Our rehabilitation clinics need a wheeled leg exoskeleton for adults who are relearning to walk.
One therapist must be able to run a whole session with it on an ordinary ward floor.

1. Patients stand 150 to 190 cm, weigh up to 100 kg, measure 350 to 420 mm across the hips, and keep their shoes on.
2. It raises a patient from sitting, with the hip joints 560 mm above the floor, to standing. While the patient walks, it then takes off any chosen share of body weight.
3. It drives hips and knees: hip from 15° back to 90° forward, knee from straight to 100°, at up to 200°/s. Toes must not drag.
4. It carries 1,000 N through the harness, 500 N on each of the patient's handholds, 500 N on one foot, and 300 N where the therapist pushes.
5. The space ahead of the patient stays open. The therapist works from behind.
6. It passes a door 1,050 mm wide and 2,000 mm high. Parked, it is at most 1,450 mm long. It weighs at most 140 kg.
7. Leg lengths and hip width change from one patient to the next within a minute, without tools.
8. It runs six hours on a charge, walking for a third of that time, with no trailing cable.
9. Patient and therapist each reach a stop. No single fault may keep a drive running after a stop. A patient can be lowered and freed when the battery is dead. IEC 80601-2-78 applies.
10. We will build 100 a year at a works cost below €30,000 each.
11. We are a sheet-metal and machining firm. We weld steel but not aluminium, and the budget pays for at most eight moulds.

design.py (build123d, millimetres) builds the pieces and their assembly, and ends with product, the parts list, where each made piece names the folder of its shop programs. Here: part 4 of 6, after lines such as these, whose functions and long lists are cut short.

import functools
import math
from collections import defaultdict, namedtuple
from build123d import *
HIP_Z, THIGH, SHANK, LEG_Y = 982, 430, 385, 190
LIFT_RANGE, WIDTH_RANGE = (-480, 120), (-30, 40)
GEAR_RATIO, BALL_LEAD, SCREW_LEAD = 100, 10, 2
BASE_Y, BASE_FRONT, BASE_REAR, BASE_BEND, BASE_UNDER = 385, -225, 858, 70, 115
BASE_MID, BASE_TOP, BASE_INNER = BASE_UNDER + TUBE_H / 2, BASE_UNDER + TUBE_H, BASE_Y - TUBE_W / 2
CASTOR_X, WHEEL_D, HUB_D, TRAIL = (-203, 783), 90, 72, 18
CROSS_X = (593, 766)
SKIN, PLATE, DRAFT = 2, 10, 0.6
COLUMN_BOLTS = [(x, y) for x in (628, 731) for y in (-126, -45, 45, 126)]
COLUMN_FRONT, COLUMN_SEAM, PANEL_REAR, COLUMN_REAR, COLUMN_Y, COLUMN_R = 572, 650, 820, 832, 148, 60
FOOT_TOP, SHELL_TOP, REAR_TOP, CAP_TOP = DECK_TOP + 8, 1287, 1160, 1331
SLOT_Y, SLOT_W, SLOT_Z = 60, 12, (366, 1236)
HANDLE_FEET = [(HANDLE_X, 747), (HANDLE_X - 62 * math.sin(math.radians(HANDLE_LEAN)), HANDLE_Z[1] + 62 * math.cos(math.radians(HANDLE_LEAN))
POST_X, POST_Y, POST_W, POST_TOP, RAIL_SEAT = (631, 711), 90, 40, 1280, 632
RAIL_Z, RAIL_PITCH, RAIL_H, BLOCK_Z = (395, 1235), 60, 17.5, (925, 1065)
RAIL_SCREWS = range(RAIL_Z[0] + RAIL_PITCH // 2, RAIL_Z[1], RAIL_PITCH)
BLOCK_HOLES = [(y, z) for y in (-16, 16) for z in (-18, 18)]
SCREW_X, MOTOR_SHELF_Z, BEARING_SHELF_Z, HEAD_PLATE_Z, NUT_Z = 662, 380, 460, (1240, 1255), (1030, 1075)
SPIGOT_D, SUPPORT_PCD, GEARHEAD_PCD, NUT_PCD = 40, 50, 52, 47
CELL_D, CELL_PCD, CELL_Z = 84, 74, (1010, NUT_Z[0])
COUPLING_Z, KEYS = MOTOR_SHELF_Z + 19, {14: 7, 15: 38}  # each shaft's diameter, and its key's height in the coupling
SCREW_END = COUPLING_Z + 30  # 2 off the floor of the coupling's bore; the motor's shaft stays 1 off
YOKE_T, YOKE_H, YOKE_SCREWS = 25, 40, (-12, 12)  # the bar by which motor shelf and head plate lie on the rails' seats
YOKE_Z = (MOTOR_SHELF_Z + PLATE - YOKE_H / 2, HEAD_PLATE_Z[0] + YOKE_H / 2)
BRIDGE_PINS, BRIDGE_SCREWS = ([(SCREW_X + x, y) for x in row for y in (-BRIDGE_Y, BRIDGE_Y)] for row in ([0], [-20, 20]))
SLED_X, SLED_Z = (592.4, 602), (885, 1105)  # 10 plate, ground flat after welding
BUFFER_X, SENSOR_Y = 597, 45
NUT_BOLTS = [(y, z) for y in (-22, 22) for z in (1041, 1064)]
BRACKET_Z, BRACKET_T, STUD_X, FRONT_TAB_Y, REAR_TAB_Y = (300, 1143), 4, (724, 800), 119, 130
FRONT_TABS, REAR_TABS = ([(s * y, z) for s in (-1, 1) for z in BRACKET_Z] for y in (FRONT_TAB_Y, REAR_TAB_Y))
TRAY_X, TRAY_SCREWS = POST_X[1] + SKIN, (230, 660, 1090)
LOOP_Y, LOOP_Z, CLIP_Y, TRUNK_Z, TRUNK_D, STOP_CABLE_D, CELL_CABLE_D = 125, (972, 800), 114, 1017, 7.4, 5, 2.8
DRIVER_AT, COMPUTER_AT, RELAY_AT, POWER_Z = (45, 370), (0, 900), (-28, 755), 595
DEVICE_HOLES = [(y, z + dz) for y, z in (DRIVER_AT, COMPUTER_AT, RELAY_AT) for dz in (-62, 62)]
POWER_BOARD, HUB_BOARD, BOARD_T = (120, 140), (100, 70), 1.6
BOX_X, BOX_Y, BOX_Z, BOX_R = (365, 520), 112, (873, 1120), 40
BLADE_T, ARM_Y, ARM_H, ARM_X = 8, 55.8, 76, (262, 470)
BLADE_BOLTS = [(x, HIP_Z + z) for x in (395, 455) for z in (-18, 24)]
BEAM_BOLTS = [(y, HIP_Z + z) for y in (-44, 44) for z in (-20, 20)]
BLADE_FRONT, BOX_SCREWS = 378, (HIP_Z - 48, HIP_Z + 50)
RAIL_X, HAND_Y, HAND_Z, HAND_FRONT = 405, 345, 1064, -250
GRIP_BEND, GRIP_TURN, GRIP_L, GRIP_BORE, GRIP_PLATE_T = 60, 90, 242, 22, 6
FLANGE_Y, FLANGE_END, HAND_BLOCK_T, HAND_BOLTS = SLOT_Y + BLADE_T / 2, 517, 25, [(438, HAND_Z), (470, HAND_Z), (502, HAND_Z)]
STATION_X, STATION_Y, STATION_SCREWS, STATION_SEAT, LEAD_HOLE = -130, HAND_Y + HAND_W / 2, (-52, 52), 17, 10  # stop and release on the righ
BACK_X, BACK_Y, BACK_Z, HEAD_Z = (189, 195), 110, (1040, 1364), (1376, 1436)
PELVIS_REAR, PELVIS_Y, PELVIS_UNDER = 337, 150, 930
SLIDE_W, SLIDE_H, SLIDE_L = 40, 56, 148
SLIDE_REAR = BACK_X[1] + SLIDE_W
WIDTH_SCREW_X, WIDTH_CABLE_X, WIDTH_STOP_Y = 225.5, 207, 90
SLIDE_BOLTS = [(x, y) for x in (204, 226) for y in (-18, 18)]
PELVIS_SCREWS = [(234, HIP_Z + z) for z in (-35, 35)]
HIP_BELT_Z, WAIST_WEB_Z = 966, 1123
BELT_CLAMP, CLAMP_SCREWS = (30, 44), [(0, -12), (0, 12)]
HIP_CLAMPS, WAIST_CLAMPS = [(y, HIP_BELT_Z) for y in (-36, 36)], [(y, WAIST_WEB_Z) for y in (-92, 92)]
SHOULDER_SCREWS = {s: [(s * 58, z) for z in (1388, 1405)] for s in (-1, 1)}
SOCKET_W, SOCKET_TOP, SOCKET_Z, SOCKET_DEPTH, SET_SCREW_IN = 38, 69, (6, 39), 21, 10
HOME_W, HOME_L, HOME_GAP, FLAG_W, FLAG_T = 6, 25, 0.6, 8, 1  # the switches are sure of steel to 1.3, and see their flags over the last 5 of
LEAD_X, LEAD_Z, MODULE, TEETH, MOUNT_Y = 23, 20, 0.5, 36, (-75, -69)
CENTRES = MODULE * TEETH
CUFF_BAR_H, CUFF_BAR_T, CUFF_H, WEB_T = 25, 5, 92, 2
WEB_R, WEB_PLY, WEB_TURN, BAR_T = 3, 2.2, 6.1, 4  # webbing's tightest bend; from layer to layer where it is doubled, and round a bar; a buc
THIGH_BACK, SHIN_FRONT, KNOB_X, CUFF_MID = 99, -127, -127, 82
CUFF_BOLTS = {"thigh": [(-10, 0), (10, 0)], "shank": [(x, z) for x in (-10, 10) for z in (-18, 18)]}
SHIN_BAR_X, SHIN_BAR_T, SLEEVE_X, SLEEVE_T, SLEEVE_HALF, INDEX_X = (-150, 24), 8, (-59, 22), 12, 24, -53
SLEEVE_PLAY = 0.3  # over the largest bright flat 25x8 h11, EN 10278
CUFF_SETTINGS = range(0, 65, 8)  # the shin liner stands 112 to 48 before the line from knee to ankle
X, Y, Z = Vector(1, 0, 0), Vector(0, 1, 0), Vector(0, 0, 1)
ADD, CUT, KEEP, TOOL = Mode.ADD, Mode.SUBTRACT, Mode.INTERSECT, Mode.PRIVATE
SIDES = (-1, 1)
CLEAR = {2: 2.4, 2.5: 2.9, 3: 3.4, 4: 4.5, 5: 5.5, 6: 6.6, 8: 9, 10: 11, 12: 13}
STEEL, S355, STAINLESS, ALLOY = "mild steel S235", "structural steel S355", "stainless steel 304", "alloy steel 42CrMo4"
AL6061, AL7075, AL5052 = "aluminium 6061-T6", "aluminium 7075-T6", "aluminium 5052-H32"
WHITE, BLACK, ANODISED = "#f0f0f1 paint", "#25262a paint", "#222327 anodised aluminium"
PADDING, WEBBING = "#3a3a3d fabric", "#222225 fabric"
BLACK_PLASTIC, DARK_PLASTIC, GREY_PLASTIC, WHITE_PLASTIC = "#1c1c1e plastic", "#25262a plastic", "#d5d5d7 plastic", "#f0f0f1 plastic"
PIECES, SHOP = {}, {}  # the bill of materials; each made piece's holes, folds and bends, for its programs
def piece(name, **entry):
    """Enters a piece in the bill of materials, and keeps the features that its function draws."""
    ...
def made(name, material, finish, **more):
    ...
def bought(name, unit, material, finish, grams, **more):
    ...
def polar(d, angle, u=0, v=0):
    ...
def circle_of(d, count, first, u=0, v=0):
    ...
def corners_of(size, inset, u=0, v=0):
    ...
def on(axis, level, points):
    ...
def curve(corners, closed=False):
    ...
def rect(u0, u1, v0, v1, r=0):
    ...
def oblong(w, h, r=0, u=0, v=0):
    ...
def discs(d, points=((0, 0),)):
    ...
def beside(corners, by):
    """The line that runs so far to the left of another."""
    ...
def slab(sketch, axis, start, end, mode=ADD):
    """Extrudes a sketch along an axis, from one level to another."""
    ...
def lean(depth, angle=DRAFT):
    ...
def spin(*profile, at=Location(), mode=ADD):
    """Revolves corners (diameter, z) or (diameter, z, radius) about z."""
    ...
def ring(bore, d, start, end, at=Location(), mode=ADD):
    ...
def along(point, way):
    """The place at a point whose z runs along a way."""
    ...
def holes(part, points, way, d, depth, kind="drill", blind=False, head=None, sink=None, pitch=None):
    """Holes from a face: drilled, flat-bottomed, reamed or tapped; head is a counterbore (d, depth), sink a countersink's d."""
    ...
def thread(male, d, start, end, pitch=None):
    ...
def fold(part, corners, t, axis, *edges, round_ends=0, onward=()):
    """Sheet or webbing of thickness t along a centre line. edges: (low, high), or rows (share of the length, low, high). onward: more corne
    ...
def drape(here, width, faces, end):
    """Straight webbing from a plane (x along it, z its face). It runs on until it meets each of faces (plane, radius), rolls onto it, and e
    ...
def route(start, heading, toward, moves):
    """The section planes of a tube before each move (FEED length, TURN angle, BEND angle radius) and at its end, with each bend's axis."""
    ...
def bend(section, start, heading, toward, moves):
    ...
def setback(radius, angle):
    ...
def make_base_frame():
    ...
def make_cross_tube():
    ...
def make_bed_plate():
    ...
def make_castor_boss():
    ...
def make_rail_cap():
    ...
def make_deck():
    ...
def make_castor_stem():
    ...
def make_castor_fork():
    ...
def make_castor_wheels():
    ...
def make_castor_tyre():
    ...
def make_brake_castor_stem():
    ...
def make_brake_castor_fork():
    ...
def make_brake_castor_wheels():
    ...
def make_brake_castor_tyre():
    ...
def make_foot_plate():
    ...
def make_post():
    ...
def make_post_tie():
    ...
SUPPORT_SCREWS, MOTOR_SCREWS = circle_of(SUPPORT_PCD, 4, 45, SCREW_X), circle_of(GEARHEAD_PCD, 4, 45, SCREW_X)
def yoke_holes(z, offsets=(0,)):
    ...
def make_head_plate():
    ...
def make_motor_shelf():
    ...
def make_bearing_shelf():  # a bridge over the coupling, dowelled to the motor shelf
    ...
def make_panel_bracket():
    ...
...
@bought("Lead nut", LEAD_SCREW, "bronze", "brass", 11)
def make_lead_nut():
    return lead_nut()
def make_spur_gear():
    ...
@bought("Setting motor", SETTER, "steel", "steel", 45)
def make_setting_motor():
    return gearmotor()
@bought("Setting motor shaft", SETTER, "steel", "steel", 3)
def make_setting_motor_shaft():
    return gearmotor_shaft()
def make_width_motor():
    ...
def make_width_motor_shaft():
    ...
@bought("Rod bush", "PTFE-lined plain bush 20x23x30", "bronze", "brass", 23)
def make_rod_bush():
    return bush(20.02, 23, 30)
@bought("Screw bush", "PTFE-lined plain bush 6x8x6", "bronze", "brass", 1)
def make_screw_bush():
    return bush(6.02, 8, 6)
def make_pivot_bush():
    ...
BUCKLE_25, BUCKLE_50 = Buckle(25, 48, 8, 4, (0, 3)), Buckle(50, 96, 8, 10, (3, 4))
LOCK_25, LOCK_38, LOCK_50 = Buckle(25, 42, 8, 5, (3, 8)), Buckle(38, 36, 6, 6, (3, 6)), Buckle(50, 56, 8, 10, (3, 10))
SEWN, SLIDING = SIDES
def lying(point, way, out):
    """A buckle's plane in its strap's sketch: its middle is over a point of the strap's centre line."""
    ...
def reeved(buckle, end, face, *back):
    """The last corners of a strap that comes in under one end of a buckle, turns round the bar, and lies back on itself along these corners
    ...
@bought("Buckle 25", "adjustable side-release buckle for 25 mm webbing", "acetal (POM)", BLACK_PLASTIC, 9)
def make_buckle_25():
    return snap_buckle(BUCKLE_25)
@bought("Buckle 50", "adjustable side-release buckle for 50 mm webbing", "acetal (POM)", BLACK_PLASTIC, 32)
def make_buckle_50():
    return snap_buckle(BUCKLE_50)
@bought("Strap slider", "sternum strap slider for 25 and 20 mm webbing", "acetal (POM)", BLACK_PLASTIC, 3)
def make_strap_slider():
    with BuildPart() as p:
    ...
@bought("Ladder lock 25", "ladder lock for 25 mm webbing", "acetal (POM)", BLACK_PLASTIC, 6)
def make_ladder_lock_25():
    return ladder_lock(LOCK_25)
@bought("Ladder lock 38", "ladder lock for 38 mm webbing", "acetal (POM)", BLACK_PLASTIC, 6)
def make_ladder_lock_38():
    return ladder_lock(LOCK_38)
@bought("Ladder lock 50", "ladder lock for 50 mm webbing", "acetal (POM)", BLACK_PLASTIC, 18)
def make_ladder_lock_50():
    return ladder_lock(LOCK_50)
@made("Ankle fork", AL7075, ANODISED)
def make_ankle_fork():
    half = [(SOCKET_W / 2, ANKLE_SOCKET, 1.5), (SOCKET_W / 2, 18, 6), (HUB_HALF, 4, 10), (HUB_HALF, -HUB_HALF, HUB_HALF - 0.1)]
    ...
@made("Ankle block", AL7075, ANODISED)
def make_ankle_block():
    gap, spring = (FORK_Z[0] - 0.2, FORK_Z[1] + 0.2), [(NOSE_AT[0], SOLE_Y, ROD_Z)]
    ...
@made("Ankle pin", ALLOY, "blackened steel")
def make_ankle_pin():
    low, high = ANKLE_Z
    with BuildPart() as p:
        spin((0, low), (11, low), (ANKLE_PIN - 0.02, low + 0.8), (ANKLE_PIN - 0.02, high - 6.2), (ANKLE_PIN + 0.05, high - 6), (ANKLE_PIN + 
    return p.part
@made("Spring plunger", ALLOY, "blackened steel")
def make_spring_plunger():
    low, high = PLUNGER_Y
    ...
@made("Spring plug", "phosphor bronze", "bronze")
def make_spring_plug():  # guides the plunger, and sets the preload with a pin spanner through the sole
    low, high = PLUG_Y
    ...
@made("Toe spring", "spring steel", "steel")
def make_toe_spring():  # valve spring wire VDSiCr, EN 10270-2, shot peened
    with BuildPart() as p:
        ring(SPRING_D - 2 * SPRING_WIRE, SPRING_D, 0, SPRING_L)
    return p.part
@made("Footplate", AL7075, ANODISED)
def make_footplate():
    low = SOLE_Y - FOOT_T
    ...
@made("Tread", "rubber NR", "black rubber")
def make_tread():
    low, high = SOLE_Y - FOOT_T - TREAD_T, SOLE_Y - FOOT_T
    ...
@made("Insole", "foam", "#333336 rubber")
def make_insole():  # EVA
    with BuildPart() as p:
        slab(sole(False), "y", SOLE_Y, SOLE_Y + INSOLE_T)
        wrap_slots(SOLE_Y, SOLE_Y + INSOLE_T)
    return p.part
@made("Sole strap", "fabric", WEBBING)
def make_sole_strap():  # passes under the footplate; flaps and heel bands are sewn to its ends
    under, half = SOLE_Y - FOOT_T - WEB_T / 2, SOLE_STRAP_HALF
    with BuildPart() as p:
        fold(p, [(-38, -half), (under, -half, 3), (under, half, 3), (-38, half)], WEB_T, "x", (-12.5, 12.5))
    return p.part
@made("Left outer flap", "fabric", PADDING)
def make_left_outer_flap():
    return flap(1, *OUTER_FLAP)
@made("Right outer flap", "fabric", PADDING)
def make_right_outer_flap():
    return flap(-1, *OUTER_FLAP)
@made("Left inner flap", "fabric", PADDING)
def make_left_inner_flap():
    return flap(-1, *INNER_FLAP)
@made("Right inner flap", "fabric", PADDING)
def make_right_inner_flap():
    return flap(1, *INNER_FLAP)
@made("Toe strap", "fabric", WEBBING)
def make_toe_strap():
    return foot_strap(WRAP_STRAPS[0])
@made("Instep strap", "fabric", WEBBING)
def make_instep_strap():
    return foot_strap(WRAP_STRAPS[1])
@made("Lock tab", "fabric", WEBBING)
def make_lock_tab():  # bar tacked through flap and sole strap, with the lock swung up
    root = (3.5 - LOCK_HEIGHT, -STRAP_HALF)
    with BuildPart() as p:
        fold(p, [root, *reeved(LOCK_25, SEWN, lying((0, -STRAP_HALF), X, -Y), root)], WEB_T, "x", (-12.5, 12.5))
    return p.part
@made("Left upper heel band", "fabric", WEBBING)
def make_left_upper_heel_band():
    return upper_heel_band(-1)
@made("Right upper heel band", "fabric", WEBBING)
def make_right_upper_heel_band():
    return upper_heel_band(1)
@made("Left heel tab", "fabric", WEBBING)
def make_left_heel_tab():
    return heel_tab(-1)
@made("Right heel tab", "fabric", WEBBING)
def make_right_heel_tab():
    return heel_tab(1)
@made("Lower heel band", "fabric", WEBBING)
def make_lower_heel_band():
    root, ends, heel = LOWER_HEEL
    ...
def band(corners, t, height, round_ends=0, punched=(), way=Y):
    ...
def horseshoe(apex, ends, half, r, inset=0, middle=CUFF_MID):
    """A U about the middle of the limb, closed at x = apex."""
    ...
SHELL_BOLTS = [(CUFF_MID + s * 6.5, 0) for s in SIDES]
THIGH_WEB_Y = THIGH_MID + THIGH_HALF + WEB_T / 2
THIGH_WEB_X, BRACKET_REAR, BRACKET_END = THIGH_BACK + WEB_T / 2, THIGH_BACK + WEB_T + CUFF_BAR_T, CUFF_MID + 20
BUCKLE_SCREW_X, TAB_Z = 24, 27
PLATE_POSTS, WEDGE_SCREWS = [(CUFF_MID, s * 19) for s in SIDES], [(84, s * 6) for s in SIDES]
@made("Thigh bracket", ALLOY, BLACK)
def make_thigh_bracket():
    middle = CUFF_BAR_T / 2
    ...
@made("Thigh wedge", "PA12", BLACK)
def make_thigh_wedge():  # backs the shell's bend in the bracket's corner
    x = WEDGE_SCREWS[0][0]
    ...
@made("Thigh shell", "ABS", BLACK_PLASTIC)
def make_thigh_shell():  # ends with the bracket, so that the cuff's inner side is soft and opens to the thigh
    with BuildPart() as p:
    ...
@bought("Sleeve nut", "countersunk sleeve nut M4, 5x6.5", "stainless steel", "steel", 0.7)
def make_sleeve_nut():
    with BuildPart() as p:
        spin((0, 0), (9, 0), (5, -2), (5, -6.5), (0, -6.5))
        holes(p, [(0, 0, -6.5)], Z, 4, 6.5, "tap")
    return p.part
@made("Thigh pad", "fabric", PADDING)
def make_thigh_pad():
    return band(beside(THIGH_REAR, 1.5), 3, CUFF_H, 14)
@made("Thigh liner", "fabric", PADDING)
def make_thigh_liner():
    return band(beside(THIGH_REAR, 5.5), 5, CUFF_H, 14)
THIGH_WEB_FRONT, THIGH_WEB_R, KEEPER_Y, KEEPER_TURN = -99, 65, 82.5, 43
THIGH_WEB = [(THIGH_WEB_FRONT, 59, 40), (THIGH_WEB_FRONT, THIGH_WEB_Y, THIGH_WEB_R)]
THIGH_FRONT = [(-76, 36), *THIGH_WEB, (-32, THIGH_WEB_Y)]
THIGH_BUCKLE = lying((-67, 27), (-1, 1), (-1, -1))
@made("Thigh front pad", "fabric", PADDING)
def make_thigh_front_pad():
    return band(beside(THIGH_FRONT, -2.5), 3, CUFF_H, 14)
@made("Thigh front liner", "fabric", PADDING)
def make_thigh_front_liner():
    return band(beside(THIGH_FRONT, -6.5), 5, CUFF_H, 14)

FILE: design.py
@made("Thigh strap", "fabric", WEBBING)
def make_thigh_strap():  # clamped to the steel bracket; it closes the cuff at 430 to 640 round
    behind = [(THIGH_WEB_X, CUFF_MID - 20), (THIGH_WEB_X, THIGH_WEB_Y, 53)]
    return band([*behind, *THIGH_WEB[::-1], *reeved(BUCKLE_25, SLIDING, THIGH_BUCKLE, *THIGH_FRONT[1:])], WEB_T, 25, punched=on("x", THIGH_WEB_X, SHELL_BOLTS), way=X)


@made("Thigh buckle strap", "fabric", WEBBING)
def make_thigh_buckle_strap():
    y = CUFF_BAR_T + WEB_T / 2
    return band([(37, y), (-46, y, WEB_R), *reeved(BUCKLE_25, SEWN, THIGH_BUCKLE, (-46, y, WEB_R), (-21, y))], WEB_T, 25, punched=[(BUCKLE_SCREW_X, y, 0)])


@made("Thigh tab", "fabric", WEBBING)
def make_thigh_tab():  # elastic, sewn to both pads; the front pad slides on the strap
    return band([(THIGH_WEB_FRONT, 90), THIGH_WEB[1], (28, THIGH_WEB_Y)], WEB_T, 20)


def keeper(tab):
    """Bridges the strap and its tail; one foot may stand on the tab."""
    over = -WEB_T - WEB_PLY
    with BuildPart() as p:
        fold(p, [(0, -36), (0, -25, 4), (over, -17, 4), (over, 17, 4), (-tab, 25, 4), (-tab, 36)], WEB_T, "y", (-6.5, 6.5))
    return p.part


@made("Strap keeper", "fabric", WEBBING)
def make_strap_keeper():
    return keeper(0)


@made("Tail keeper", "fabric", WEBBING)
def make_tail_keeper():
    return keeper(WEB_T)


@made("Shin sleeve", AL7075, ANODISED)
def make_shin_sleeve():  # its length takes the shin bar's moment; the index pin takes only the push
    with BuildPart() as p:
        slab(rect(*SLEEVE_X, -SLEEVE_HALF, SLEEVE_HALF, 3), "y", 0, SLEEVE_T)
        slab(oblong(200, CUFF_BAR_H + SLEEVE_PLAY), "y", 0, SHIN_BAR_T + SLEEVE_PLAY, CUT)
        holes(p, on("y", SLEEVE_T, CUFF_BOLTS["shank"]), -Y, CLEAR[4], SLEEVE_T, sink=9)
        for s in SIDES:  # one for each leg
            holes(p, [(INDEX_X, SHIN_BAR_T / 2, s * SLEEVE_HALF)], -s * Z, 6, SLEEVE_HALF - CUFF_BAR_H / 2, "tap")
    return p.part


@made("Shin bar", S355, "blackened steel")
def make_shin_bar():  # bright drawn flat, 7.91 to 8 thick
    (front, rear), middle, r = SHIN_BAR_X, SHIN_BAR_T / 2, 16
    with BuildPart() as p:
        bend({"type": "rect", "w": SHIN_BAR_T, "h": CUFF_BAR_H, "r": 0.5}, (rear, middle, 0), -X, Y, [("FEED", rear - front - middle - r), ("BEND", 90, r), ("FEED", CUFF_MID + 48 - middle - r)])
        holes(p, [(INDEX_X - step, middle, CUFF_BAR_H / 2) for step in CUFF_SETTINGS], -Z, 4.1, CUFF_BAR_H)
        holes(p, [(KNOB_X, 0, 0)], Y, 5, SHIN_BAR_T, "tap")
        holes(p, on("x", front, SHELL_BOLTS), X, 4, SHIN_BAR_T, "tap")
    return p.part


@bought("Index plunger", "spring-loaded index plunger M6 with knob, hardened pin 4x6", "steel", BLACK_PLASTIC, 8)
def make_index_plunger():
    with BuildPart() as p:
        spin((0, -17.5), (3.4, -17.5), (3.98, -17), (3.98, -10), (6, -10), (6, 0), (8, 0), (8, 5), (12, 7), (12, 11, 1.5), (0, 11))
        thread(True, 6, (0, 0, 0), (0, 0, -10))
    return p.part


@bought("Cuff knob", "star knob 20 with stud M5x8", "steel", BLACK_PLASTIC, 7)
def make_cuff_knob():  # the grip by which the shin bar is slid
    with BuildPart() as p:
        spin((0, -8), (5, -8), (5, 0), (11, 0), (11, 4), (20, 4), (20, 11, 2), (0, 11))
        slab(discs(6, circle_of(22, 6, 0)), "z", 4, 11, CUT)
        thread(True, 5, (0, 0, 0), (0, 0, -8))
    return p.part


@made("Shin spacer", "PA12", BLACK)
def make_shin_spacer():
    bar = SHIN_BAR_X[0] + SHIN_BAR_T
    with BuildPart() as p:
        slab(oblong(24, CUFF_BAR_H, 2, CUFF_MID), "x", bar, SHIN_FRONT)
        slab(oblong(24, 50, 3, CUFF_MID), "x", SHIN_FRONT - 3, SHIN_FRONT)
        holes(p, on("x", bar, SHELL_BOLTS), X, CLEAR[4], SHIN_FRONT - bar)
        holes(p, on("x", SHIN_FRONT, PLATE_POSTS), -X, CLEAR[5], 3)
    return p.part


def shin_curve(inset):
    """Flat at the shin bone, then bent back by 50 degrees."""
    half = 36 - setback(inset, 50)
    wing = [polar(2 * (46 - setback(inset, 50)), s * 40, SHIN_FRONT + inset, CUFF_MID + s * half) for s in SIDES]
    return [wing[0], (SHIN_FRONT + inset, CUFF_MID - half, 50 - inset), (SHIN_FRONT + inset, CUFF_MID + half, 50 - inset), wing[1]]


CALF_HALF, CALF_WEB, SHIN_H, SHIN_T, WING_BAR, WING_SLOT = 67, 38, 78, 4, 8, 5
CALF_WEB_Y = [CUFF_MID + s * (CALF_HALF + WEB_T / 2) for s in SIDES]
CALF_LOCK = lying((-51, CALF_WEB_Y[1]), X, Y)


def shin_wing(side):
    """On the outer face of the shell's wing, at its tip: x runs in along the wing, z through it toward the leg."""
    return Plane(Vector(shin_curve(0)[-(side > 0)]), x_dir=-Vector(polar(2, side * 40)), z_dir=Vector(polar(2, -side * 50)))


def wing_loop(side, end):
    """The first corners of a strap that is sewn in a loop round a wing's bar: from its end inside, out through the slot, to where it leaves the shell."""
    wing, y, outside = shin_wing(side), CALF_WEB_Y[side > 0], -WEB_T / 2
    at = lambda u, v: wing.from_local_coords((u, 0, v))
    meets = lambda v, level: at((level - at(0, v).Y) / wing.x_dir.Y, v)
    turns = [meets(outside + WEB_TURN, y - side * WEB_PLY), at(WING_BAR + WEB_R, outside + WEB_TURN), at(WING_BAR + WEB_R, outside), meets(outside, y)]
    return [(end, y - side * WEB_PLY), *[(c.X, c.Y, WEB_R) for c in turns]]


@made("Shin shell", AL5052, BLACK)
def make_shin_shell():  # the calf straps pull on its wings: 66 MPa at the knee's rated torque, 165 at its peak
    with BuildPart() as p:
        fold(p, shin_curve(SHIN_T / 2), SHIN_T, "z", (-36, 36), round_ends=20)
        for s in SIDES:
            extrude(shin_wing(s) * oblong(WING_SLOT, CALF_WEB + 2, 1, WING_BAR + WING_SLOT / 2), amount=SHIN_T, dir=shin_wing(s).z_dir, mode=CUT)
        holes(p, on("x", SHIN_FRONT + SHIN_T, SHELL_BOLTS), -X, CLEAR[4], SHIN_T, sink=9)
        holes(p, on("x", SHIN_FRONT + SHIN_T, PLATE_POSTS), -X, 5.2, SHIN_T, sink=9)
    return p.part


def shin_layer(by):
    first, *middle, last = shin_curve(8)
    x = middle[0][0] + (middle[0][1] - CUFF_MID + CALF_HALF - 4) / math.tan(math.radians(40))
    sides = [CUFF_MID + s * (CALF_HALF - 4) for s in SIDES]
    return beside([(-52, sides[0]), (x, sides[0], 20), *middle, (x, sides[1], 20), (-52, sides[1])], by)


@made("Shin pad", "fabric", PADDING)
def make_shin_pad():
    with BuildPart() as p:
        fold(p, shin_layer(2.5), 3, "z", (-SHIN_H / 2, SHIN_H / 2), round_ends=14)
        for s in SIDES:  # the straps' loops lie in these notches
            extrude(shin_wing(s) * rect(-60, WING_BAR + WING_SLOT, -CALF_WEB / 2 - 1, CALF_WEB / 2 + 1), amount=60, dir=shin_wing(s).z_dir, mode=CUT)
    return p.part


@made("Shin liner", "fabric", PADDING)
def make_shin_liner():
    return band(shin_layer(-1.5), 5, SHIN_H, 14)


@made("Calf pad", "fabric", PADDING)
def make_calf_pad():
    return band(horseshoe(48, -38, CALF_HALF, 62, 1.5), 3, SHIN_H, 14)


@made("Calf liner", "fabric", PADDING)
def make_calf_liner():
    return band(horseshoe(48, -38, CALF_HALF, 62, 5.5), 5, SHIN_H, 14)


@made("Calf strap", "fabric", WEBBING)
def make_calf_strap():  # its tail pulls right out of the lock, and the cuff opens
    _, far, near, _ = horseshoe(48, -75, CALF_HALF, 62, -WEB_T / 2)
    return band([*wing_loop(-1, -40), far, near, *reeved(LOCK_38, SLIDING, CALF_LOCK, near, (near[0], CUFF_MID))], WEB_T, CALF_WEB)


@made("Calf buckle strap", "fabric", WEBBING)
def make_calf_buckle_strap():  # sewn through all three layers
    return band([*wing_loop(1, -58), *reeved(LOCK_38, SEWN, CALF_LOCK, (-88, CALF_WEB_Y[1]))], WEB_T, CALF_WEB)

# ---------------------------------------------------------------- Harness

PAD_FACE, BELT_T = BACK_X[0], 5
WEB_REAR, WEB_LIFT = PAD_FACE - WEB_T / 2, (BELT_T + WEB_T) / 2
BELT_REAR = WEB_REAR - WEB_LIFT


WASHER_T = 1.2


@bought("Belt washer", "large washer M5, 15x1.2, ISO 7093", "steel", "blackened steel", 1.5)
def make_belt_washer():
    with BuildPart() as p:
        ring(5.3, 15, 0, WASHER_T)
    return p.part


@made("Belt clamp", AL6061, ANODISED)
def make_belt_clamp():  # squeezes a belt's webbing to the back plate
    with BuildPart() as p:
        slab(oblong(*BELT_CLAMP, 4), "x", 0, BELT_T)
        holes(p, on("x", 0, CLAMP_SCREWS), X, CLEAR[5], BELT_T, sink=11.2)
    return p.part


def clamp_windows(clamps):
    """The padding is cut away round the clamps"""
    for spot in clamps:
        slab(oblong(BELT_CLAMP[0] + 4, BELT_CLAMP[1] + 4, 0, *spot), "x", PAD_FACE - 15, PAD_FACE, CUT)


def anchored(corners, clamp, r):
    """Webbing that starts under a clamp, and runs round the padding's rear corner to its own corners."""
    (y, _), half = clamp, corners[0][1]
    start = [(WEB_REAR, y - math.copysign(BELT_CLAMP[0] / 2, y)), (WEB_REAR, half, r + WEB_LIFT)]
    return band(start + corners, WEB_T, 50, punched=on("x", WEB_REAR, clamp_screws([(y, 0)])), way=X)


def eyelets(spots):
    """Holes for the screws that anchor a shoulder strap to the back plate"""
    slab(discs(CLEAR[5], spots), "x", PAD_FACE - 15, BACK_X[1] + 15, CUT)


def both_sides(half):
    return [(x, -y, *r) for x, y, *r in half] + half[::-1]


def back_curve(reach):
    return both_sides([polar(2 * reach, 115, PAD_FACE - 10, 52), (PAD_FACE - 10, 52, 70)])


@made("Back pad", "fabric", PADDING)
def make_back_pad():  # foam faced with fabric
    with BuildPart() as p:
        fold(p, back_curve(78), 20, "z", (1120, BACK_Z[1] + 2), round_ends=36)
    return p.part


@made("Head pad", "fabric", PADDING)
def make_head_pad():
    with BuildPart() as p:
        fold(p, back_curve(78), 20, "z", HEAD_Z, round_ends=22)
    return p.part


WAIST_Y, WAIST_FRONT, WAIST_Z, WAIST_R = 158, -96, 1065, 45
WAIST_WING = [(BELT_REAR, 76), (BELT_REAR, WAIST_Y, WAIST_R)]


@made("Left waist wing", "fabric", PADDING)
def make_left_waist_wing():
    with BuildPart() as p:
        fold(p, [(x, -y, *r) for x, y, *r in [*WAIST_WING, (-20, WAIST_Y)]], BELT_T, "z", (0, WAIST_Z, 1212), (0.41, WAIST_Z, 1208), (1, WAIST_Z, 1168), round_ends=20)
        clamp_windows(WAIST_CLAMPS)
    return p.part


@made("Right waist wing", "fabric", PADDING)
def make_right_waist_wing():
    with BuildPart() as p:
        fold(p, [*WAIST_WING, (-28, WAIST_Y, 40), (WAIST_FRONT, 90, 40), (WAIST_FRONT, -76)], BELT_T, "z", (0, WAIST_Z, 1212), (0.21, WAIST_Z, 1208), (0.47, WAIST_Z, 1182), (1, WAIST_Z, 1182), round_ends=24)
        clamp_windows(WAIST_CLAMPS)
    return p.part


def belt_corner(side, front, half, cut, shift=0):
    """A buckle's plane on the straight across a belt's front corner."""
    return lying(polar(2 * shift, side * 45, front + cut / 2, side * (half - cut / 2)), (1, side), (-1, side))


def side_belt(side, web, r, buckle, face, tail):
    """From the hip round the front corner into a buckle, and back as the tail."""
    front, half, cut = web
    corner = (front + cut, side * half, r)
    return [corner, *reeved(buckle, SLIDING, face, corner, (tail, side * half))]


WAIST_WEB = (WAIST_FRONT - 40, WAIST_Y + WEB_LIFT, 68 + WEB_LIFT * (2 - math.sqrt(2)))
WAIST_BUCKLE, WAIST_LOCK = (belt_corner(s, *WAIST_WEB) for s in SIDES)
BELT_TAIL_X, BELT_SEAM_Y = 48, 20


@made("Waist strap", "fabric", WEBBING)
def make_waist_strap():
    return anchored(side_belt(1, WAIST_WEB, 44, LOCK_50, WAIST_LOCK, -40), WAIST_CLAMPS[1], WAIST_R)


@made("Waist buckle strap", "fabric", WEBBING)
def make_waist_buckle_strap():
    return anchored(side_belt(-1, WAIST_WEB, 8, BUCKLE_50, WAIST_BUCKLE, BELT_TAIL_X), WAIST_CLAMPS[0], WAIST_R)


@made("Waist front strap", "fabric", WEBBING)
def make_waist_front_strap():
    front, half, cut = WAIST_WEB
    left, right = (front, cut - half, 8), (front, half - cut, 44)
    return band([*reeved(BUCKLE_50, SEWN, WAIST_BUCKLE, left, (front, -BELT_SEAM_Y))[::-1], left, right, *reeved(LOCK_50, SEWN, WAIST_LOCK, right, (front, BELT_SEAM_Y))], WEB_T, 50)


HIP_BELT_Y, HIP_BELT_FRONT, HIP_BELT_R, BELLY_R, SACRAL_T = 152, -122, 90, 32, 25
HIP_WEB = (HIP_BELT_FRONT - WEB_LIFT, HIP_BELT_Y + WEB_LIFT, 70 + WEB_LIFT * (2 - math.sqrt(2)))
HIP_LOCKS = {s: belt_corner(s, *HIP_WEB, -10) for s in SIDES}


@made("Hip belt", "fabric", PADDING)
def make_hip_belt():
    with BuildPart() as p:
        fold(p, both_sides([(-10, HIP_BELT_Y), (BELT_REAR, HIP_BELT_Y, HIP_BELT_R)]), BELT_T, "z", (0, 936, 1015), (0.14, 944, 1045), (0.86, 944, 1045), (1, 936, 1015), round_ends=25)
        clamp_windows(HIP_CLAMPS)
    return p.part


@made("Sacral pad", "foam", "#333336 rubber")
def make_sacral_pad():  # firm EVA; one, two or three bring the buttocks to 157, 132 or 107 behind the hip axis
    with BuildPart() as p:
        slab(rect(-62, 62, 946, 1030, 14), "x", -SACRAL_T, 0)
    return p.part


@made("Belly pad", "fabric", PADDING)
def make_belly_pad():
    return band(both_sides([(HIP_BELT_FRONT + 62, HIP_BELT_Y - 8), (HIP_BELT_FRONT, HIP_BELT_Y - 70, BELLY_R)]), BELT_T, 92, 28)


@made("Belly strap", "fabric", WEBBING)
def make_belly_strap():
    front, half, cut = HIP_WEB
    left, right = ([corner := (front, s * (half - cut), BELLY_R + WEB_LIFT), *reeved(LOCK_50, SEWN, HIP_LOCKS[s], corner, (front, s * BELT_SEAM_Y))] for s in SIDES)
    return band(left[::-1] + right, WEB_T, 50)


@made("Hip strap", "fabric", WEBBING)
def make_hip_strap():  # its tail pulls right out of the lock, and the belly pad swings aside
    return anchored(side_belt(1, HIP_WEB, 20, LOCK_50, HIP_LOCKS[1], BELT_TAIL_X), HIP_CLAMPS[1], HIP_BELT_R)


SHOULDER_FRONT, SHOULDER_TOP, SHOULDER_R, SHOULDER_Y, SHOULDER_END, CHEST_LEAN = -62, 1466, 135, 122, 1252, 16
CHEST = Plane((SHOULDER_FRONT + SHOULDER_R, 0, SHOULDER_TOP - SHOULDER_R), x_dir=Y, z_dir=(-X).rotate(Axis.Y, CHEST_LEAN)).offset(SHOULDER_R + 4.5)


SHOULDER_WEB_X, SHOULDER_LOCK_Z = SHOULDER_FRONT - WEB_LIFT, SHOULDER_END + 21
SHOULDER_LOCK, CHEST_BUCKLE = lying((SHOULDER_WEB_X, SHOULDER_LOCK_Z), -Y, -X), lying((0, WEB_T / 2), X, Y)
UNDER_ARM_Z, UNDER_ARM_FACE, SIDE_TAIL = 1236, (1, 6, 8), [(SHOULDER_WEB_X, 1224, 20), (-40, 1186, 20), (-40, 1095)]  # the tail is tucked behind the waist belt


def shoulder_curve(lift, end=SHOULDER_END):
    """From behind the head pad over the shoulder and down the chest."""
    rear, top, front, shift = BACK_X[1] + 2.5 + lift, SHOULDER_TOP + lift, SHOULDER_FRONT - lift, setback(lift, 20)
    return [(rear, HEAD_Z[0] - 4), (rear, top - lean(rear - 125 - shift, 20), 14 + lift), (125 + shift, top, 200 + lift), (front, top, SHOULDER_R + lift), (front, end)]


def shoulder_band(side, lift, t, half, end=SHOULDER_END, **more):  # without its twist on the chest
    whole, length = (Wire(curve(shoulder_curve(lift, z))).length for z in (SHOULDER_END, end))
    rows = [(0, 58), (0.18 * whole / length, 58), (0.7 * whole / length, SHOULDER_Y), (1, SHOULDER_Y)]
    with BuildPart() as p:
        fold(p, shoulder_curve(lift, end), t, "y", *[(share, side * y - half, side * y + half) for share, y in rows], **more)
        eyelets(SHOULDER_SCREWS[side])
    return p.part


def shoulder_strap(side):
    seam = SHOULDER_LOCK_Z + 56
    return shoulder_band(side, WEB_LIFT, WEB_T, 12.5, seam, onward=reeved(LOCK_25, SEWN, SHOULDER_LOCK, (SHOULDER_WEB_X, seam)))


@made("Left shoulder pad", "fabric", PADDING)
def make_left_shoulder_pad():
    return shoulder_band(-1, 0, BELT_T, 30, round_ends=20)


@made("Right shoulder pad", "fabric", PADDING)
def make_right_shoulder_pad():
    return shoulder_band(1, 0, BELT_T, 30, round_ends=20)


@made("Left shoulder strap", "fabric", WEBBING)
def make_left_shoulder_strap():
    return shoulder_strap(-1)


@made("Right shoulder strap", "fabric", WEBBING)
def make_right_shoulder_strap():
    return shoulder_strap(1)


def side_strap(side):
    """From its tail up through the shoulder's lock, then down under the arm to the waist strap. It lets the loop out by 140."""
    corners = [*reeved(LOCK_25, SLIDING, SHOULDER_LOCK, *SIDE_TAIL)[::-1], (SHOULDER_WEB_X, UNDER_ARM_Z, 4)]
    spots, (x, y, z) = on("y", side * SHOULDER_Y, [c[:2] for c in corners]), UNDER_ARM_FACE
    start, *faces = [Plane(a, x_dir=b - a, z_dir=(b - a).cross(Y)) for a, b in zip(spots, spots[1:])]
    faces += [Plane(spots[-1], z_dir=(x, side * y, z)), Plane((0, side * (WAIST_WEB[1] + WEB_T), 0), z_dir=side * Y)]
    with BuildPart() as p:
        drape(start, 25, zip(faces, [*[c[2] for c in corners[1:]], 8]), WAIST_WEB_Z)
    return p.part


@made("Left side strap", "fabric", WEBBING)
def make_left_side_strap():
    return side_strap(-1)


@made("Right side strap", "fabric", WEBBING)
def make_right_side_strap():
    return side_strap(1)


def chest_strap(end, back):
    with BuildPart() as p:
        fold(p, [(end * (SHOULDER_Y + 16), WEB_T / 2), *reeved(BUCKLE_25, end, CHEST_BUCKLE, (end * back, WEB_T / 2))], WEB_T, "y", (-10, 10))
    return p.part


@made("Chest buckle strap", "fabric", WEBBING)
def make_chest_buckle_strap():
    return chest_strap(SEWN, 60)


@made("Chest strap", "fabric", WEBBING)
def make_chest_strap():
    return chest_strap(SLIDING, 90)


# ---------------------------------------------------------------- Standard parts

HEADS = {  # across, high, key
    "ISO4762": {2: (3.8, 2, 1.5), 2.5: (4.5, 2.5, 2), 3: (5.5, 3, 2.5), 4: (7, 4, 3), 5: (8.5, 5, 4), 6: (10, 6, 5), 8: (13, 8, 6), 10: (16, 10, 8), 12: (18, 12, 10)},
    "ISO7380": {3: (5.7, 1.65, 2), 4: (7.6, 2.2, 2.5), 5: (9.5, 2.75, 3), 6: (10.5, 3.3, 4)},
    "ISO10642": {3: (6.72, 1.86, 2), 4: (8.96, 2.48, 2.5), 5: (11.2, 3.1, 3), 6: (13.44, 3.72, 4)},
    "ISO4026": {5: (5, 0, 2.5), 6: (6, 0, 3)},
    "TAPPING": {2.9: (5.5, 2.4, 1.5), 3.5: (6.6, 2.9, 2)},
}
TITLES = {"ISO4762": "Cap screw", "ISO7380": "Button screw", "ISO10642": "Countersunk screw", "ISO4026": "Set screw", "TAPPING": "Tapping screw",
          "ISO2338": "Dowel", "ISO4032": "Nut", "CLINCH": "Clinch nut", "STUD": "Stud", "STANDOFF": "Standoff", "ORING": "O ring"}


def hexagon(across):
    with BuildSketch() as sketch:
        RegularPolygon(across / 2, 6, major_radius=False)
    return sketch.sketch


@functools.cache
def make_standard(code):
    kind, size = code.split()
    d, length = ([float(v) for v in size.lstrip("M").split("x")] + [0])[:2]
    across, high, key = HEADS.get(kind, {}).get(d, (0, 0, 0))
    tip = [(0, -length), (0.8 * d, -length), (d, 0.1 * d - length)]
    with BuildPart() as p:
        if kind == "ISO4762":
            spin(*tip, (d, 0), (across, 0), (across, 0.9 * high), (across - 0.2 * high, high), (0, high))
        elif kind in ("ISO7380", "TAPPING"):
            spin(*tip, (d, 0), (across, 0), (across, 0.2 * high), (0.55 * across, high), (0, high))
        elif kind == "ISO10642":
            spin(*tip, (d, -high), (across, 0), (0, 0))
        elif kind == "ISO4026":
            spin(*tip, (d, 0), (0, 0))
        elif kind == "ISO2338":
            spin((0, 0), (0.8 * d, 0), (d, 0.1 * d), (d, length - 0.1 * d), (0.8 * d, length), (0, length))
        elif kind == "ISO4032":
            slab(hexagon(7), "z", 0, 3.2)
            slab(discs(d), "z", 0, 3.2, CUT)
        elif kind == "CLINCH":
            spin((d, -0.9), (5.4, -0.9), (5.4, 0), (7.9, 0), (7.9, 2), (d, 2))
        elif kind == "STUD":
            ring(0, d, 0, length)
        elif kind == "STANDOFF":
            ring(d, 4.2, 0, length)
        elif kind == "ORING":
            Torus((d + length) / 2, length / 2)
        if key:
            top = 0 if kind == "ISO10642" else high
            slab(hexagon(key), "z", top - 0.4 * d, top, CUT)
    return p.part


@piece("Shaft bearing inner ring", bought="BEARING 6803")
def make_shaft_bearing_inner_ring():
    with BuildPart() as p:
        ring(17, 19.9, 0, 5)
    return p.part


@piece("Shaft bearing outer ring", bought="BEARING 6803")
def make_shaft_bearing_outer_ring():
    with BuildPart() as p:
        ring(20, 26, 0, 5)
    return p.part


# ---------------------------------------------------------------- Assembly, in the order of work
#
# Cap screws are of class 12.9, button and countersunk screws 10.9. All screws in metal, set screws too, go in with thread locker.

PLACES, BODIES = defaultdict(list), {"frame": []}
JOINS, JOINTS, STOPS, COUPLES, FOLLOWERS, DRIVES, SPRINGS, HARNESSES, WHEELS = [], [], [], [], [], [], [], [], []


def numbers(vector):
    return [round(v, 4) + 0 for v in vector]

class Bench:
    """A sub-assembly: its datum in the product, the body that it belongs to, and its steps."""

    def __init__(self, name, datum=Location(), body="frame"):
        self.name, self.datum, self.body, self.steps = name, datum, body, []

    def point(self, *xyz):
        return numbers((self.datum * Pos(Vector(*xyz))).position)

    def way(self, way):
        return numbers(((self.datum * Pos(way)).position - self.datum.position))

    def place(self, what, at=Location(), body=None):
        name = getattr(what, "title", None) if callable(what) else f"{TITLES[what.split()[0]]} {what.split()[1]}"
        PIECES.setdefault(name, {"bought": what, **({"finish": WHITE} if name.startswith("Stud") else {})})
        PLACES[name].append(self.datum * at)
        BODIES.setdefault(body or self.body, []).append(copy := f"{name}-{len(PLACES[name])}")
        return copy

    def step(self, copies, way=None, travel=60, **more):
        self.steps.append({"put": copies, **({"from": self.way(way), "travel": travel} if way else {}), **more})
        return copies

    def put(self, what, at=Location(), way=None, travel=60, body=None, **joins):
        copy, = self.step([self.place(what, at, body)], way, travel)
        for kind, others in joins.items():
            join(copy, others, kind)
        return copy

    def several(self, what, points, way, travel=40, body=None, then=None, **joins):
        """Copies whose z runs along the way that they come from: screws, nuts, pins. then: the rest of their way out."""
        copies = [self.place(what, along(p, way), body) for p in points]
        if then:
            self.step(copies, path=[self.way(way * travel), self.way(then)])
        else:
            self.step(copies, way, travel)
        for kind, other in joins.items():
            join(other, copies, kind)
        return copies

    def strap(self, what, at=Location(), sew=(), wound=()):
        """sew: the padding that it is sewn to, or the buckle in its sewn loop; wound: the lock or shell round whose bar it is wound."""
        copy, = self.step([self.place(what, at)], in_place="threaded")
        join(copy, sew, "sew")
        join(copy, wound, "tie")
        return copy

    def hung(self, buckle, at):
        """A buckle, brought to its place before its straps are threaded."""
        return self.put(buckle, at, Plane(at).z_dir, 20)

    def aside(self, name, at=Location(), body=None):
        return Bench(name, self.datum * at, body or self.body)

    def fit(self, other, way=None, travel=60, path=None):
        self.steps.append({"group": other.name, "steps": other.steps})
        self.step(["@" + other.name], way, travel, **({"path": [self.way(move) for move in path]} if path else {}))

    def joint(self, name, kind, on, at, axis, span=None, moves=None, **more):
        JOINTS.append({"name": name, "type": kind, "on": on, "moves": moves or name, "at": self.point(at), "axis": self.way(axis), **({"range": list(span)} if span else {}), **more})


def join(copy, others, kind):
    JOINS.extend([copy, other, kind] for other in ([others] if isinstance(others, str) else others))


def stops(joint, span, *pairs):
    STOPS.extend({"joint": joint, "at": end, "between": list(pair)} for end, pair in zip(span, pairs))


def follows(follower, driver, ratio, between, **more):
    COUPLES.append({"follows": follower, "drive": driver, "ratio": ratio, "between": between, **more})


def facing(point, x_dir, z_dir):
    return Plane(Vector(point), x_dir=x_dir, z_dir=z_dir).location


def tie_mount(bench, point, normal, cable, body=None, way=None, high=7):
    """Sticks a tie mount on the copy under it; gives the hold for a cable that runs along it."""
    under, spot = point
    mount = bench.put(make_tie_mount, facing(spot, cable, normal), way or normal, 12, body, glue=under)
    return {"tie": mount, "at": bench.point(Vector(spot) + normal * high), "along": bench.way(cable)}


def loop_clamps(bench, x, z):
    """The stop cable hangs on the left, the trunk on the right."""
    return {s: bench.put(clamp, facing((x, s * LOOP_Y, z), X, s * Z), X) for s, clamp in zip(SIDES, (make_small_cable_clamp, make_cable_clamp))}


def setting_motor(bench, case, shaft, face, rotor, gear_from):
    """The gearmotor on its mount, and the place of its pinion; face lies on the motor's flange, x along its two screws."""
    out, across = Plane(face).z_dir, [(face * Pos(s * 5.5, 0, 3.5)).position for s in SIDES]
    meshed = face * Rot(0, 0, 180 / TEETH)
    motor = bench.step([bench.place(case, face), bench.place(shaft, meshed, rotor)], -out, 30)
    bench.several("ISO4762 M2x6", across, out, 20)
    return motor, meshed * Pos(0, 0, gear_from)


SETTING = {"rated": 200, "peak": 400, "speed": 4, "brake": True}  # set before the patient gets in; the brake is the lead screw, which locks itself
NAMES, TRUNK_TIE, STOP_TIE = {-1: "left", 1: "right"}, 3.6 + TRUNK_D / 2, 3.6 + STOP_CABLE_D / 2
shop = Bench("robot")

# Base
base = shop.put(make_base_frame)
shop.step(bosses := [shop.place(make_castor_boss, Pos(x, s * BASE_Y, BASE_UNDER)) for x in CASTOR_X for s in SIDES], -Z, 40)
join(base, bosses, "weld")
cross_tubes = [shop.put(make_cross_tube, Pos(x, 0, BASE_MID) * Rot(0, 0, 90), Z, 80, weld=base) for x in CROSS_X]
shop.put(make_bed_plate, way=Z, weld=cross_tubes)
for s in SIDES:
    shop.put(make_rail_cap, Pos(BASE_FRONT, s * BASE_Y, BASE_MID), -X, glue=base)
    for end, x, parts in (("front", CASTOR_X[0], (make_castor_stem, make_castor_fork, make_castor_wheels, make_castor_tyre)),
                          ("rear", CASTOR_X[1], (make_brake_castor_stem, make_brake_castor_fork, make_brake_castor_wheels, make_brake_castor_tyre))):
        swivel, wheel, stem = f"{NAMES[s]} {end} swivel", f"{NAMES[s]} {end} wheel", Pos(x, s * BASE_Y, 0)
        axle = Vector(x + TRAIL, s * BASE_Y, WHEEL_D / 2)
        *_, tyre = shop.step([shop.place(parts[0], stem), shop.place(parts[1], stem, swivel), shop.place(parts[2], along(axle, Y), wheel), *[shop.place(parts[3], along(axle, t * Y), wheel) for t in SIDES]], -Z)
        shop.joint(swivel, "hinge", "frame", (x, s * BASE_Y, 100), Z)
        shop.joint(wheel, "hinge", swivel, axle, -Y)
        WHEELS.append([wheel, tyre])
shop.put(make_deck, way=Z, travel=90)

# Spine: MIG welded in a jig, then its seats are milled and drilled
spine = shop.aside("spine")
foot_plate = spine.put(make_foot_plate)
posts = [spine.put(make_post, Pos(sum(POST_X) / 2, s * POST_Y, 0), Z, weld=foot_plate) for s in SIDES]
spine.put(make_post_tie, way=X, weld=posts)
for post, s in zip(posts, SIDES):
    for z in BRACKET_Z:
        spine.put(make_panel_bracket, facing((0, 0, z), X, s * Z), s * Y, weld=post)
    for bracket, (_, z) in zip((make_lower_handle_bracket, make_upper_handle_bracket), HANDLE_FEET):
        spine.put(bracket, facing((0, 0, z), X, s * Z), s * Y, weld=post)
shop.fit(spine, Z)
shop.several("ISO4762 M10x20", on("z", FOOT_TOP, COLUMN_BOLTS), Z)


def fit_shelf(bench, plate, z, way, travel):
    shop.fit(bench, way, travel)
    shop.several("ISO2338 8x30", [p + X * 30 for p in yoke_holes(z)], -X, press=plate)
    shop.several("ISO4762 M6x30", yoke_holes(z, YOKE_SCREWS), -X)


def end_of_travel(bench, z, way):
    buffers.append(bench.put(make_buffer, along((BUFFER_X, 0, z), way), way, 30))
    limit_switches.append(bench.put(make_limit_switch, along((BUFFER_X, SENSOR_Y, z), way), way, 40))


# Lift. Rails and nut block are tightened last, with the carriage run to each end, so that they line up on the screw
buffers, limit_switches = [], []
screw_axis = lambda z: Pos(SCREW_X, 0, z)
shaft_key = lambda bench, d: bench.put(make_shaft_key, Pos(SCREW_X + d / 2, 0, COUPLING_Z + KEYS[d]), X, 20, "lift screw")
drive = shop.aside("lift drive")
motor_shelf = drive.put(make_motor_shelf)
end_of_travel(drive, MOTOR_SHELF_Z + PLATE, Z)
lift_motor = drive.step([drive.place(make_lift_motor, screw_axis(MOTOR_SHELF_Z)), drive.place(make_lift_motor_shaft, screw_axis(MOTOR_SHELF_Z), "lift screw")], -Z)
drive.several("ISO4762 M5x16", on("z", MOTOR_SHELF_Z + PLATE, MOTOR_SCREWS), Z, 30)
shaft_key(drive, 14)
drive.put(make_coupling, screw_axis(COUPLING_Z), Z, body="lift screw")
drive.several("ISO2338 5x16", on("z", MOTOR_SHELF_Z, BRIDGE_PINS), Z, press=motor_shelf)
drive.put(make_bearing_shelf, way=Z, travel=80)
drive.several("ISO4762 M5x20", on("z", MOTOR_SHELF_Z + 2 * PLATE, BRIDGE_SCREWS), Z)
fit_shelf(drive, motor_shelf, YOKE_Z[0], -X, 140)
for s in SIDES:
    rail = Pos(RAIL_SEAT, s * POST_Y, 0)
    _, *blocks = shop.step([shop.place(make_guide_rail, rail), *[shop.place(make_guide_block, rail * Pos(0, 0, z), "carriage") for z in BLOCK_Z]], -X)
    screws = [shop.place("ISO4762 M5x16", along((RAIL_SEAT - 9, s * POST_Y, z), -X)) for z in RAIL_SCREWS]
    shop.step(screws[:7], -X, 40)
    shop.step(screws[7:], -X, 40, aside={block: [0, 0, LIFT_RANGE[0]] for block in blocks})
sled = shop.aside("carriage weldment", body="carriage")
sled_plate = sled.put(make_carriage_plate)
blades = [sled.put(make_blade, Pos(0, s * SLOT_Y, 0), -X, weld=sled_plate) for s in SIDES]
sled_ties = {s: tie_mount(sled, (sled_plate, (SLED_X[1], y, TRUNK_Z)), X, Y, high=TRUNK_TIE) for s, y in zip(SIDES, (-44, 95))}
blade_ties = {s: tie_mount(sled, (blade, (562, s * SLOT_Y, TRUNK_Z - 7)), Z, X, way=-s * Y, high=3.6 + d / 2) for s, blade, d in zip(SIDES, blades, (CELL_CABLE_D, TRUNK_D))}
stop_ties = {"plate": tie_mount(sled, (sled_plate, (SLED_X[1], -105, TRUNK_Z - 5)), X, Y.rotate(Axis.X, 30), high=TRUNK_TIE),
             "blade": {**blade_ties[-1], "at": numbers(Vector(blade_ties[-1]["at"]) + Z * (CELL_CABLE_D + STOP_CABLE_D + 0.2) / 2)}}  # on top of the load cell's cable
anchors = [loop_clamps(sled, SLED_X[1], LOOP_Z[0])]
sled.several("ISO4762 M4x10", [(SLED_X[1] + 3, s * CLIP_Y, LOOP_Z[0]) for s in SIDES], X)
shop.fit(sled, -X)
shop.several("ISO4762 M5x16", on("x", SLED_X[0], [(s * POST_Y + y, z + dz) for s in SIDES for z in BLOCK_Z for y, dz in BLOCK_HOLES]), -X, body="carriage")
spindle = shop.aside("ball screw set")
ball_screw, ball_nut = spindle.step([spindle.place(make_ball_screw, screw_axis(0), "lift screw"), spindle.place(make_ball_nut, screw_axis(CELL_Z[0]), "carriage")])
load_cell = spindle.put(make_load_cell, screw_axis(0), Z, 300, "carriage")
spindle.several("ISO4762 M6x20", on("z", CELL_Z[0] - 10, circle_of(NUT_PCD, 4, 45, SCREW_X)), -Z, body="carriage")
spindle.put(make_nut_block, way=Z, travel=300, body="carriage")
spindle.several("ISO4762 M5x30", on("z", CELL_Z[0] + 1, circle_of(CELL_PCD, 4, 45, SCREW_X)), -Z, body="carriage")
low, high = screw_axis(BEARING_SHELF_Z + PLATE), screw_axis(HEAD_PLATE_Z[1])
floating = spindle.step([spindle.place(make_floating_support, low), spindle.place(make_floating_support_race, low, "lift screw")], -Z, 80)
shaft_key(spindle, 15)
shop.fit(spindle, Z, POST_TOP - SCREW_END + 10)
crosshead = shop.aside("head plate")
head_plate = crosshead.put(make_head_plate)
end_of_travel(crosshead, HEAD_PLATE_Z[0], -Z)
fit_shelf(crosshead, head_plate, YOKE_Z[1], Z, 90)
shop.step([shop.place(make_fixed_support, high), shop.place(make_fixed_support_race, high, "lift screw")], Z, 80)
for at in (low, high):
    shop.several("ISO4762 M5x16", on("z", at.position.Z + 6, SUPPORT_SCREWS), Z)
shop.put(make_lock_nut, high * Pos(0, 0, 16), Z, body="lift screw")
join(floating[1], ball_screw, "press")  # a j6 journal, drawn at its nominal size
shop.several("ISO4026 M6x8", [(SCREW_X + d / 2 + 10, 0, COUPLING_Z + z) for d, z in KEYS.items()], X, body="lift screw")
shop.several("ISO4762 M8x25", on("x", SLED_X[0], NUT_BOLTS), -X, body="carriage")
shop.joint("lift", "slide", "frame", (RAIL_SEAT - 10, 0, HIP_Z), Z, LIFT_RANGE, "carriage")
shop.joint("lift screw", "hinge", "frame", (SCREW_X, 0, HEAD_PLATE_Z[0]), Z)
follows("lift screw", "lift", -360 / BALL_LEAD, [ball_screw, ball_nut], unit=True)
stops("lift", LIFT_RANGE, *[(sled_plate, buffer) for buffer in buffers])
DRIVES.append({"joint": "lift", "by": lift_motor, "rated": 2500, "peak": 4000, "speed": 100, "brake": True})  # in walking it holds the set relief by the load cell, and so follows the pelvis

# Electrics
rack = shop.aside("tray")
tray = rack.put(make_tray)
rack.several("CLINCH M4", on("x", POST_X[1], [*DEVICE_HOLES]), -X, press=tray)
rack.step(standoffs := [rack.place("STANDOFF M3x10", along(p, X)) for p in on("x", POST_X[1], corners_of(POWER_BOARD, 5, 0, POWER_Z))], -X)
join(tray, standoffs, "press")
lift_driver, computer, safety_relay = (rack.put(device, Pos(TRAY_X, *at), X) for device, at in ((make_lift_driver, DRIVER_AT), (make_computer, COMPUTER_AT), (make_safety_relay, RELAY_AT)))
rack.several("ISO4762 M4x8", on("x", TRAY_X + 2, DEVICE_HOLES), X, 60)
power_board = rack.put(make_power_board, facing((POST_X[1] + 10, 0, POWER_Z), Y, X), X)
rack.several("ISO4762 M3x6", on("x", POST_X[1] + 10 + BOARD_T, corners_of(POWER_BOARD, 5, 0, POWER_Z)), X)
anchors.append(loop_clamps(rack, TRAY_X, LOOP_Z[1]))
rack.several("CLINCH M4", [(POST_X[1], s * CLIP_Y, LOOP_Z[1]) for s in SIDES], -X, press=tray)
rack.several("ISO4762 M4x8", [(TRAY_X + 3, s * CLIP_Y, LOOP_Z[1]) for s in SIDES], X)
shop.fit(rack, X, 160)
shop.several("ISO4762 M4x8", on("x", TRAY_X, [(s * POST_Y, z) for s in SIDES for z in TRAY_SCREWS]), X)
on_tray = lambda y, z: tie_mount(shop, (tray, (TRAY_X, y, z)), X, Z, high=TRUNK_TIE)
TIE_PITCH = 125
TRAY_TIES = {name: {f"tie {k}": on_tray(y, z) for k, z in enumerate(heights, 1)} for name, y, heights in (
    ("limit", 76, range(1105, 479, -TIE_PITCH)), ("light", -76, range(730, 1106, TIE_PITCH)), ("computer", 20, [760]), ("tablet", 20, [1100]), ("trunk", 92, [745]))}
stop_ties["tray"] = tie_mount(shop, (tray, (TRAY_X, -92, 745)), X, Z, high=STOP_TIE)
head_ties = {s: tie_mount(shop, (head_plate, (678, s * SENSOR_Y, HEAD_PLATE_Z[1])), Z, X) for s in SIDES}
post_tie = tie_mount(shop, (posts[1], (670, POST_Y - POST_W / 2, 265)), -Y, X)

# Front shell and carriage
shell = shop.aside("front shell")
front_shell = shell.put(make_front_shell)
shell.several("CLINCH M4", on("x", COLUMN_SEAM - SKIN, FRONT_TABS), -X, 15, press=front_shell)
shop.fit(shell, -X, 320)
shop.several("ISO4762 M4x8", on("x", COLUMN_SEAM + BRACKET_T, FRONT_TABS), X, 200)
shop.body = "carriage"
support_arm = shop.put(make_support_arm, way=-X, travel=140)
for s in SIDES:
    shop.several("ISO4762 M10x25", on("y", s * FLANGE_Y, BLADE_BOLTS), s * Y)
arm_ties = {s: [tie_mount(shop, (support_arm, (x, y, HIP_Z - ARM_H / 2 + 14)), Z, X, high=TRUNK_TIE) for x in (430, 350)] for s, y in zip(SIDES, (-16, 0))}
handrail_block = shop.put(make_handrail_block, Pos(HAND_BOLTS[1][0], 0, HAND_Z) * Rot(0, 0, 90), Z)
stop_ties["block"] = tie_mount(shop, (handrail_block, (HAND_BOLTS[1][0], -10, HAND_Z + HAND_BLOCK_T / 2)), Z, X, high=STOP_TIE)
shop.put(make_grommet, along((RAIL_X, SLOT_Y - BLADE_T / 2, HAND_Z), Y), -Y, 20, glue=blades[1])
for s, maker in zip(SIDES, (make_left_handrail, make_right_handrail)):
    weldment = shop.aside(f"{NAMES[s]} handrail")
    tube, tip = weldment.put(maker), route(*handrail_route(s))[-1][0]
    weldment.put(make_handrail_flange, Pos(0, s * (FLANGE_Y + PLATE / 2), 0), -s * Y, weld=tube)
    end = weldment.aside(f"{NAMES[s]} grip post", tip.offset(GRIP_PLATE_T).location)
    end_plate = end.put(make_grip_plate)
    stub = end.put(make_grip_tube, way=Z, weld=end_plate)
    weldment.fit(end, tip.z_dir)
    join(end_plate, tube, "weld")
    shop.fit(weldment, s * Y, 160)
    shop.several("ISO4762 M12x40", on("y", s * (FLANGE_Y + PLATE), HAND_BOLTS), s * Y, 60)
    shop.put(make_grip, end.datum, tip.z_dir, GRIP_L, glue=stub)
station = shop.put(make_stop_station, facing((STATION_X, STATION_Y, HAND_Z), X, Y), Y)
shop.several("ISO4762 M4x20", [(STATION_X + x, STATION_Y + STATION_SEAT, HAND_Z) for x in STATION_SCREWS], Y)
box = shop.aside("carriage cover")
carriage_cover = box.put(make_carriage_cover)
box.put(make_carriage_back, way=X, glue=carriage_cover)
shop.fit(box, -X, 300)
shop.several("ISO7380 M4x20", [(BOX_X[0], s * SLOT_Y, z) for s in SIDES for z in BOX_SCREWS], -X)
for s, trim in zip(SIDES, (make_left_side_trim, make_right_side_trim)):
    shop.put(trim, way=s * Y, travel=70)
    shop.several("ISO4762 M4x12", on("y", s * (FLANGE_Y + PLATE + 4), TRIM_SCREWS), s * Y, 80)

# Pelvis with the width drive
shop.put(make_pelvis_cover, way=-X, travel=110)
pelvis = shop.aside("pelvis")
pelvis.put(make_pelvis_beam)
width = pelvis.aside("width drive", facing((WIDTH_SCREW_X, 0, HIP_Z), X, Y))
width_screw = width.put(make_width_screw, body="width screw")
width_gear = width.put(make_width_gear, Pos(0, 0, -2.9), Z, 120, "width screw", press=width_screw)
for s in SIDES[::-1]:
    cheek = width.aside(f"{NAMES[s]} width mount", facing((0, 0, 0), X, s * Z))
    mount = cheek.put(make_width_mount)
    cheek.put(make_pivot_bush, Pos(0, 0, 3), Z, 20, press=mount)
    if s > 0:
        width_motor, at = setting_motor(cheek, make_width_motor, make_width_motor_shaft, facing((CENTRES, 0, 11), Y, -Z), "width motor", 8.5)
        width_pinion = cheek.put(make_spur_gear, at, -Z, 20, "width motor", glue=width_motor[1])
    width.fit(cheek, s * Z, 120)
pelvis.fit(width, -X, 80)
pelvis.several("ISO4762 M4x16", on("x", ARM_X[0] - 19, [(s * 7, HIP_Z + z) for s in SIDES for z in WIDTH_MOUNT_SCREWS]), X)
shop.fit(pelvis, -X, 100)
shop.several("ISO4762 M8x25", on("x", SLIDE_REAR + 17, BEAM_BOLTS), -X, 100)
for s in SIDES:
    shop.several("ISO7380 M3x8", [(x, s * (PELVIS_Y - lean(x - 2 - BACK_X[1])), z) for x, z in PELVIS_SCREWS], s * Y)
width.joint("width screw", "hinge", "carriage", (0, 0, 0), Z)
width.joint("width motor", "hinge", "carriage", (CENTRES, 0, 11), Z)
hip_arms, width_nuts = {}, {}
for s in SIDES:
    arm = shop.aside(f"{NAMES[s]} hip arm", facing((0, s * LEG_Y, HIP_Z), X, s * Y), f"{NAMES[s]} hip arm")
    arm.slide = arm.put(make_width_slide)
    width_nuts[s] = arm.put(make_width_nut, along((WIDTH_SCREW_X, 0, 1 - SLIDE_L), -Z), -Z, press=arm.slide)
    if s > 0:
        arm.put(make_home_flag, facing((BACK_X[1] + 0.3 + FLAG_W / 2, 0.08 + FLAG_T - SLIDE_H / 2, 1 - SLIDE_L + FLAG_W / 2), X, -Y), -Y, 20, glue=arm.slide)
    arm.copy = arm.put(make_hip_arm, way=Z)
    arm.several("ISO4762 M8x20", on("z", ARM_FLOOR, SLIDE_BOLTS), Z)
    arm.ties = [tie_mount(arm, (arm.copy, (x, y, SOCKET_Z[0])), Z, X) for x, y in ((165, 0), (112, 9))]
    shop.fit(arm, s * Y, 120)
    arm.stop, = shop.several("ISO4762 M5x10", [(BACK_X[1] + 0.08, s * WIDTH_STOP_Y, HIP_Z - 15)], -X, body=arm.body)
    arm.joint(f"{NAMES[s]} width", "slide", "carriage", (WIDTH_SCREW_X, 0, -80), Z, WIDTH_RANGE, arm.body)
    hip_arms[s] = arm
follows("width screw", "left width", 360 / SCREW_LEAD, [width_screw, width_nuts[-1]], unit=True)
follows("right width", "width screw", SCREW_LEAD / 360, [width_nuts[1], width_screw], unit=True)
follows("width motor", "width screw", -1, [width_pinion, width_gear])
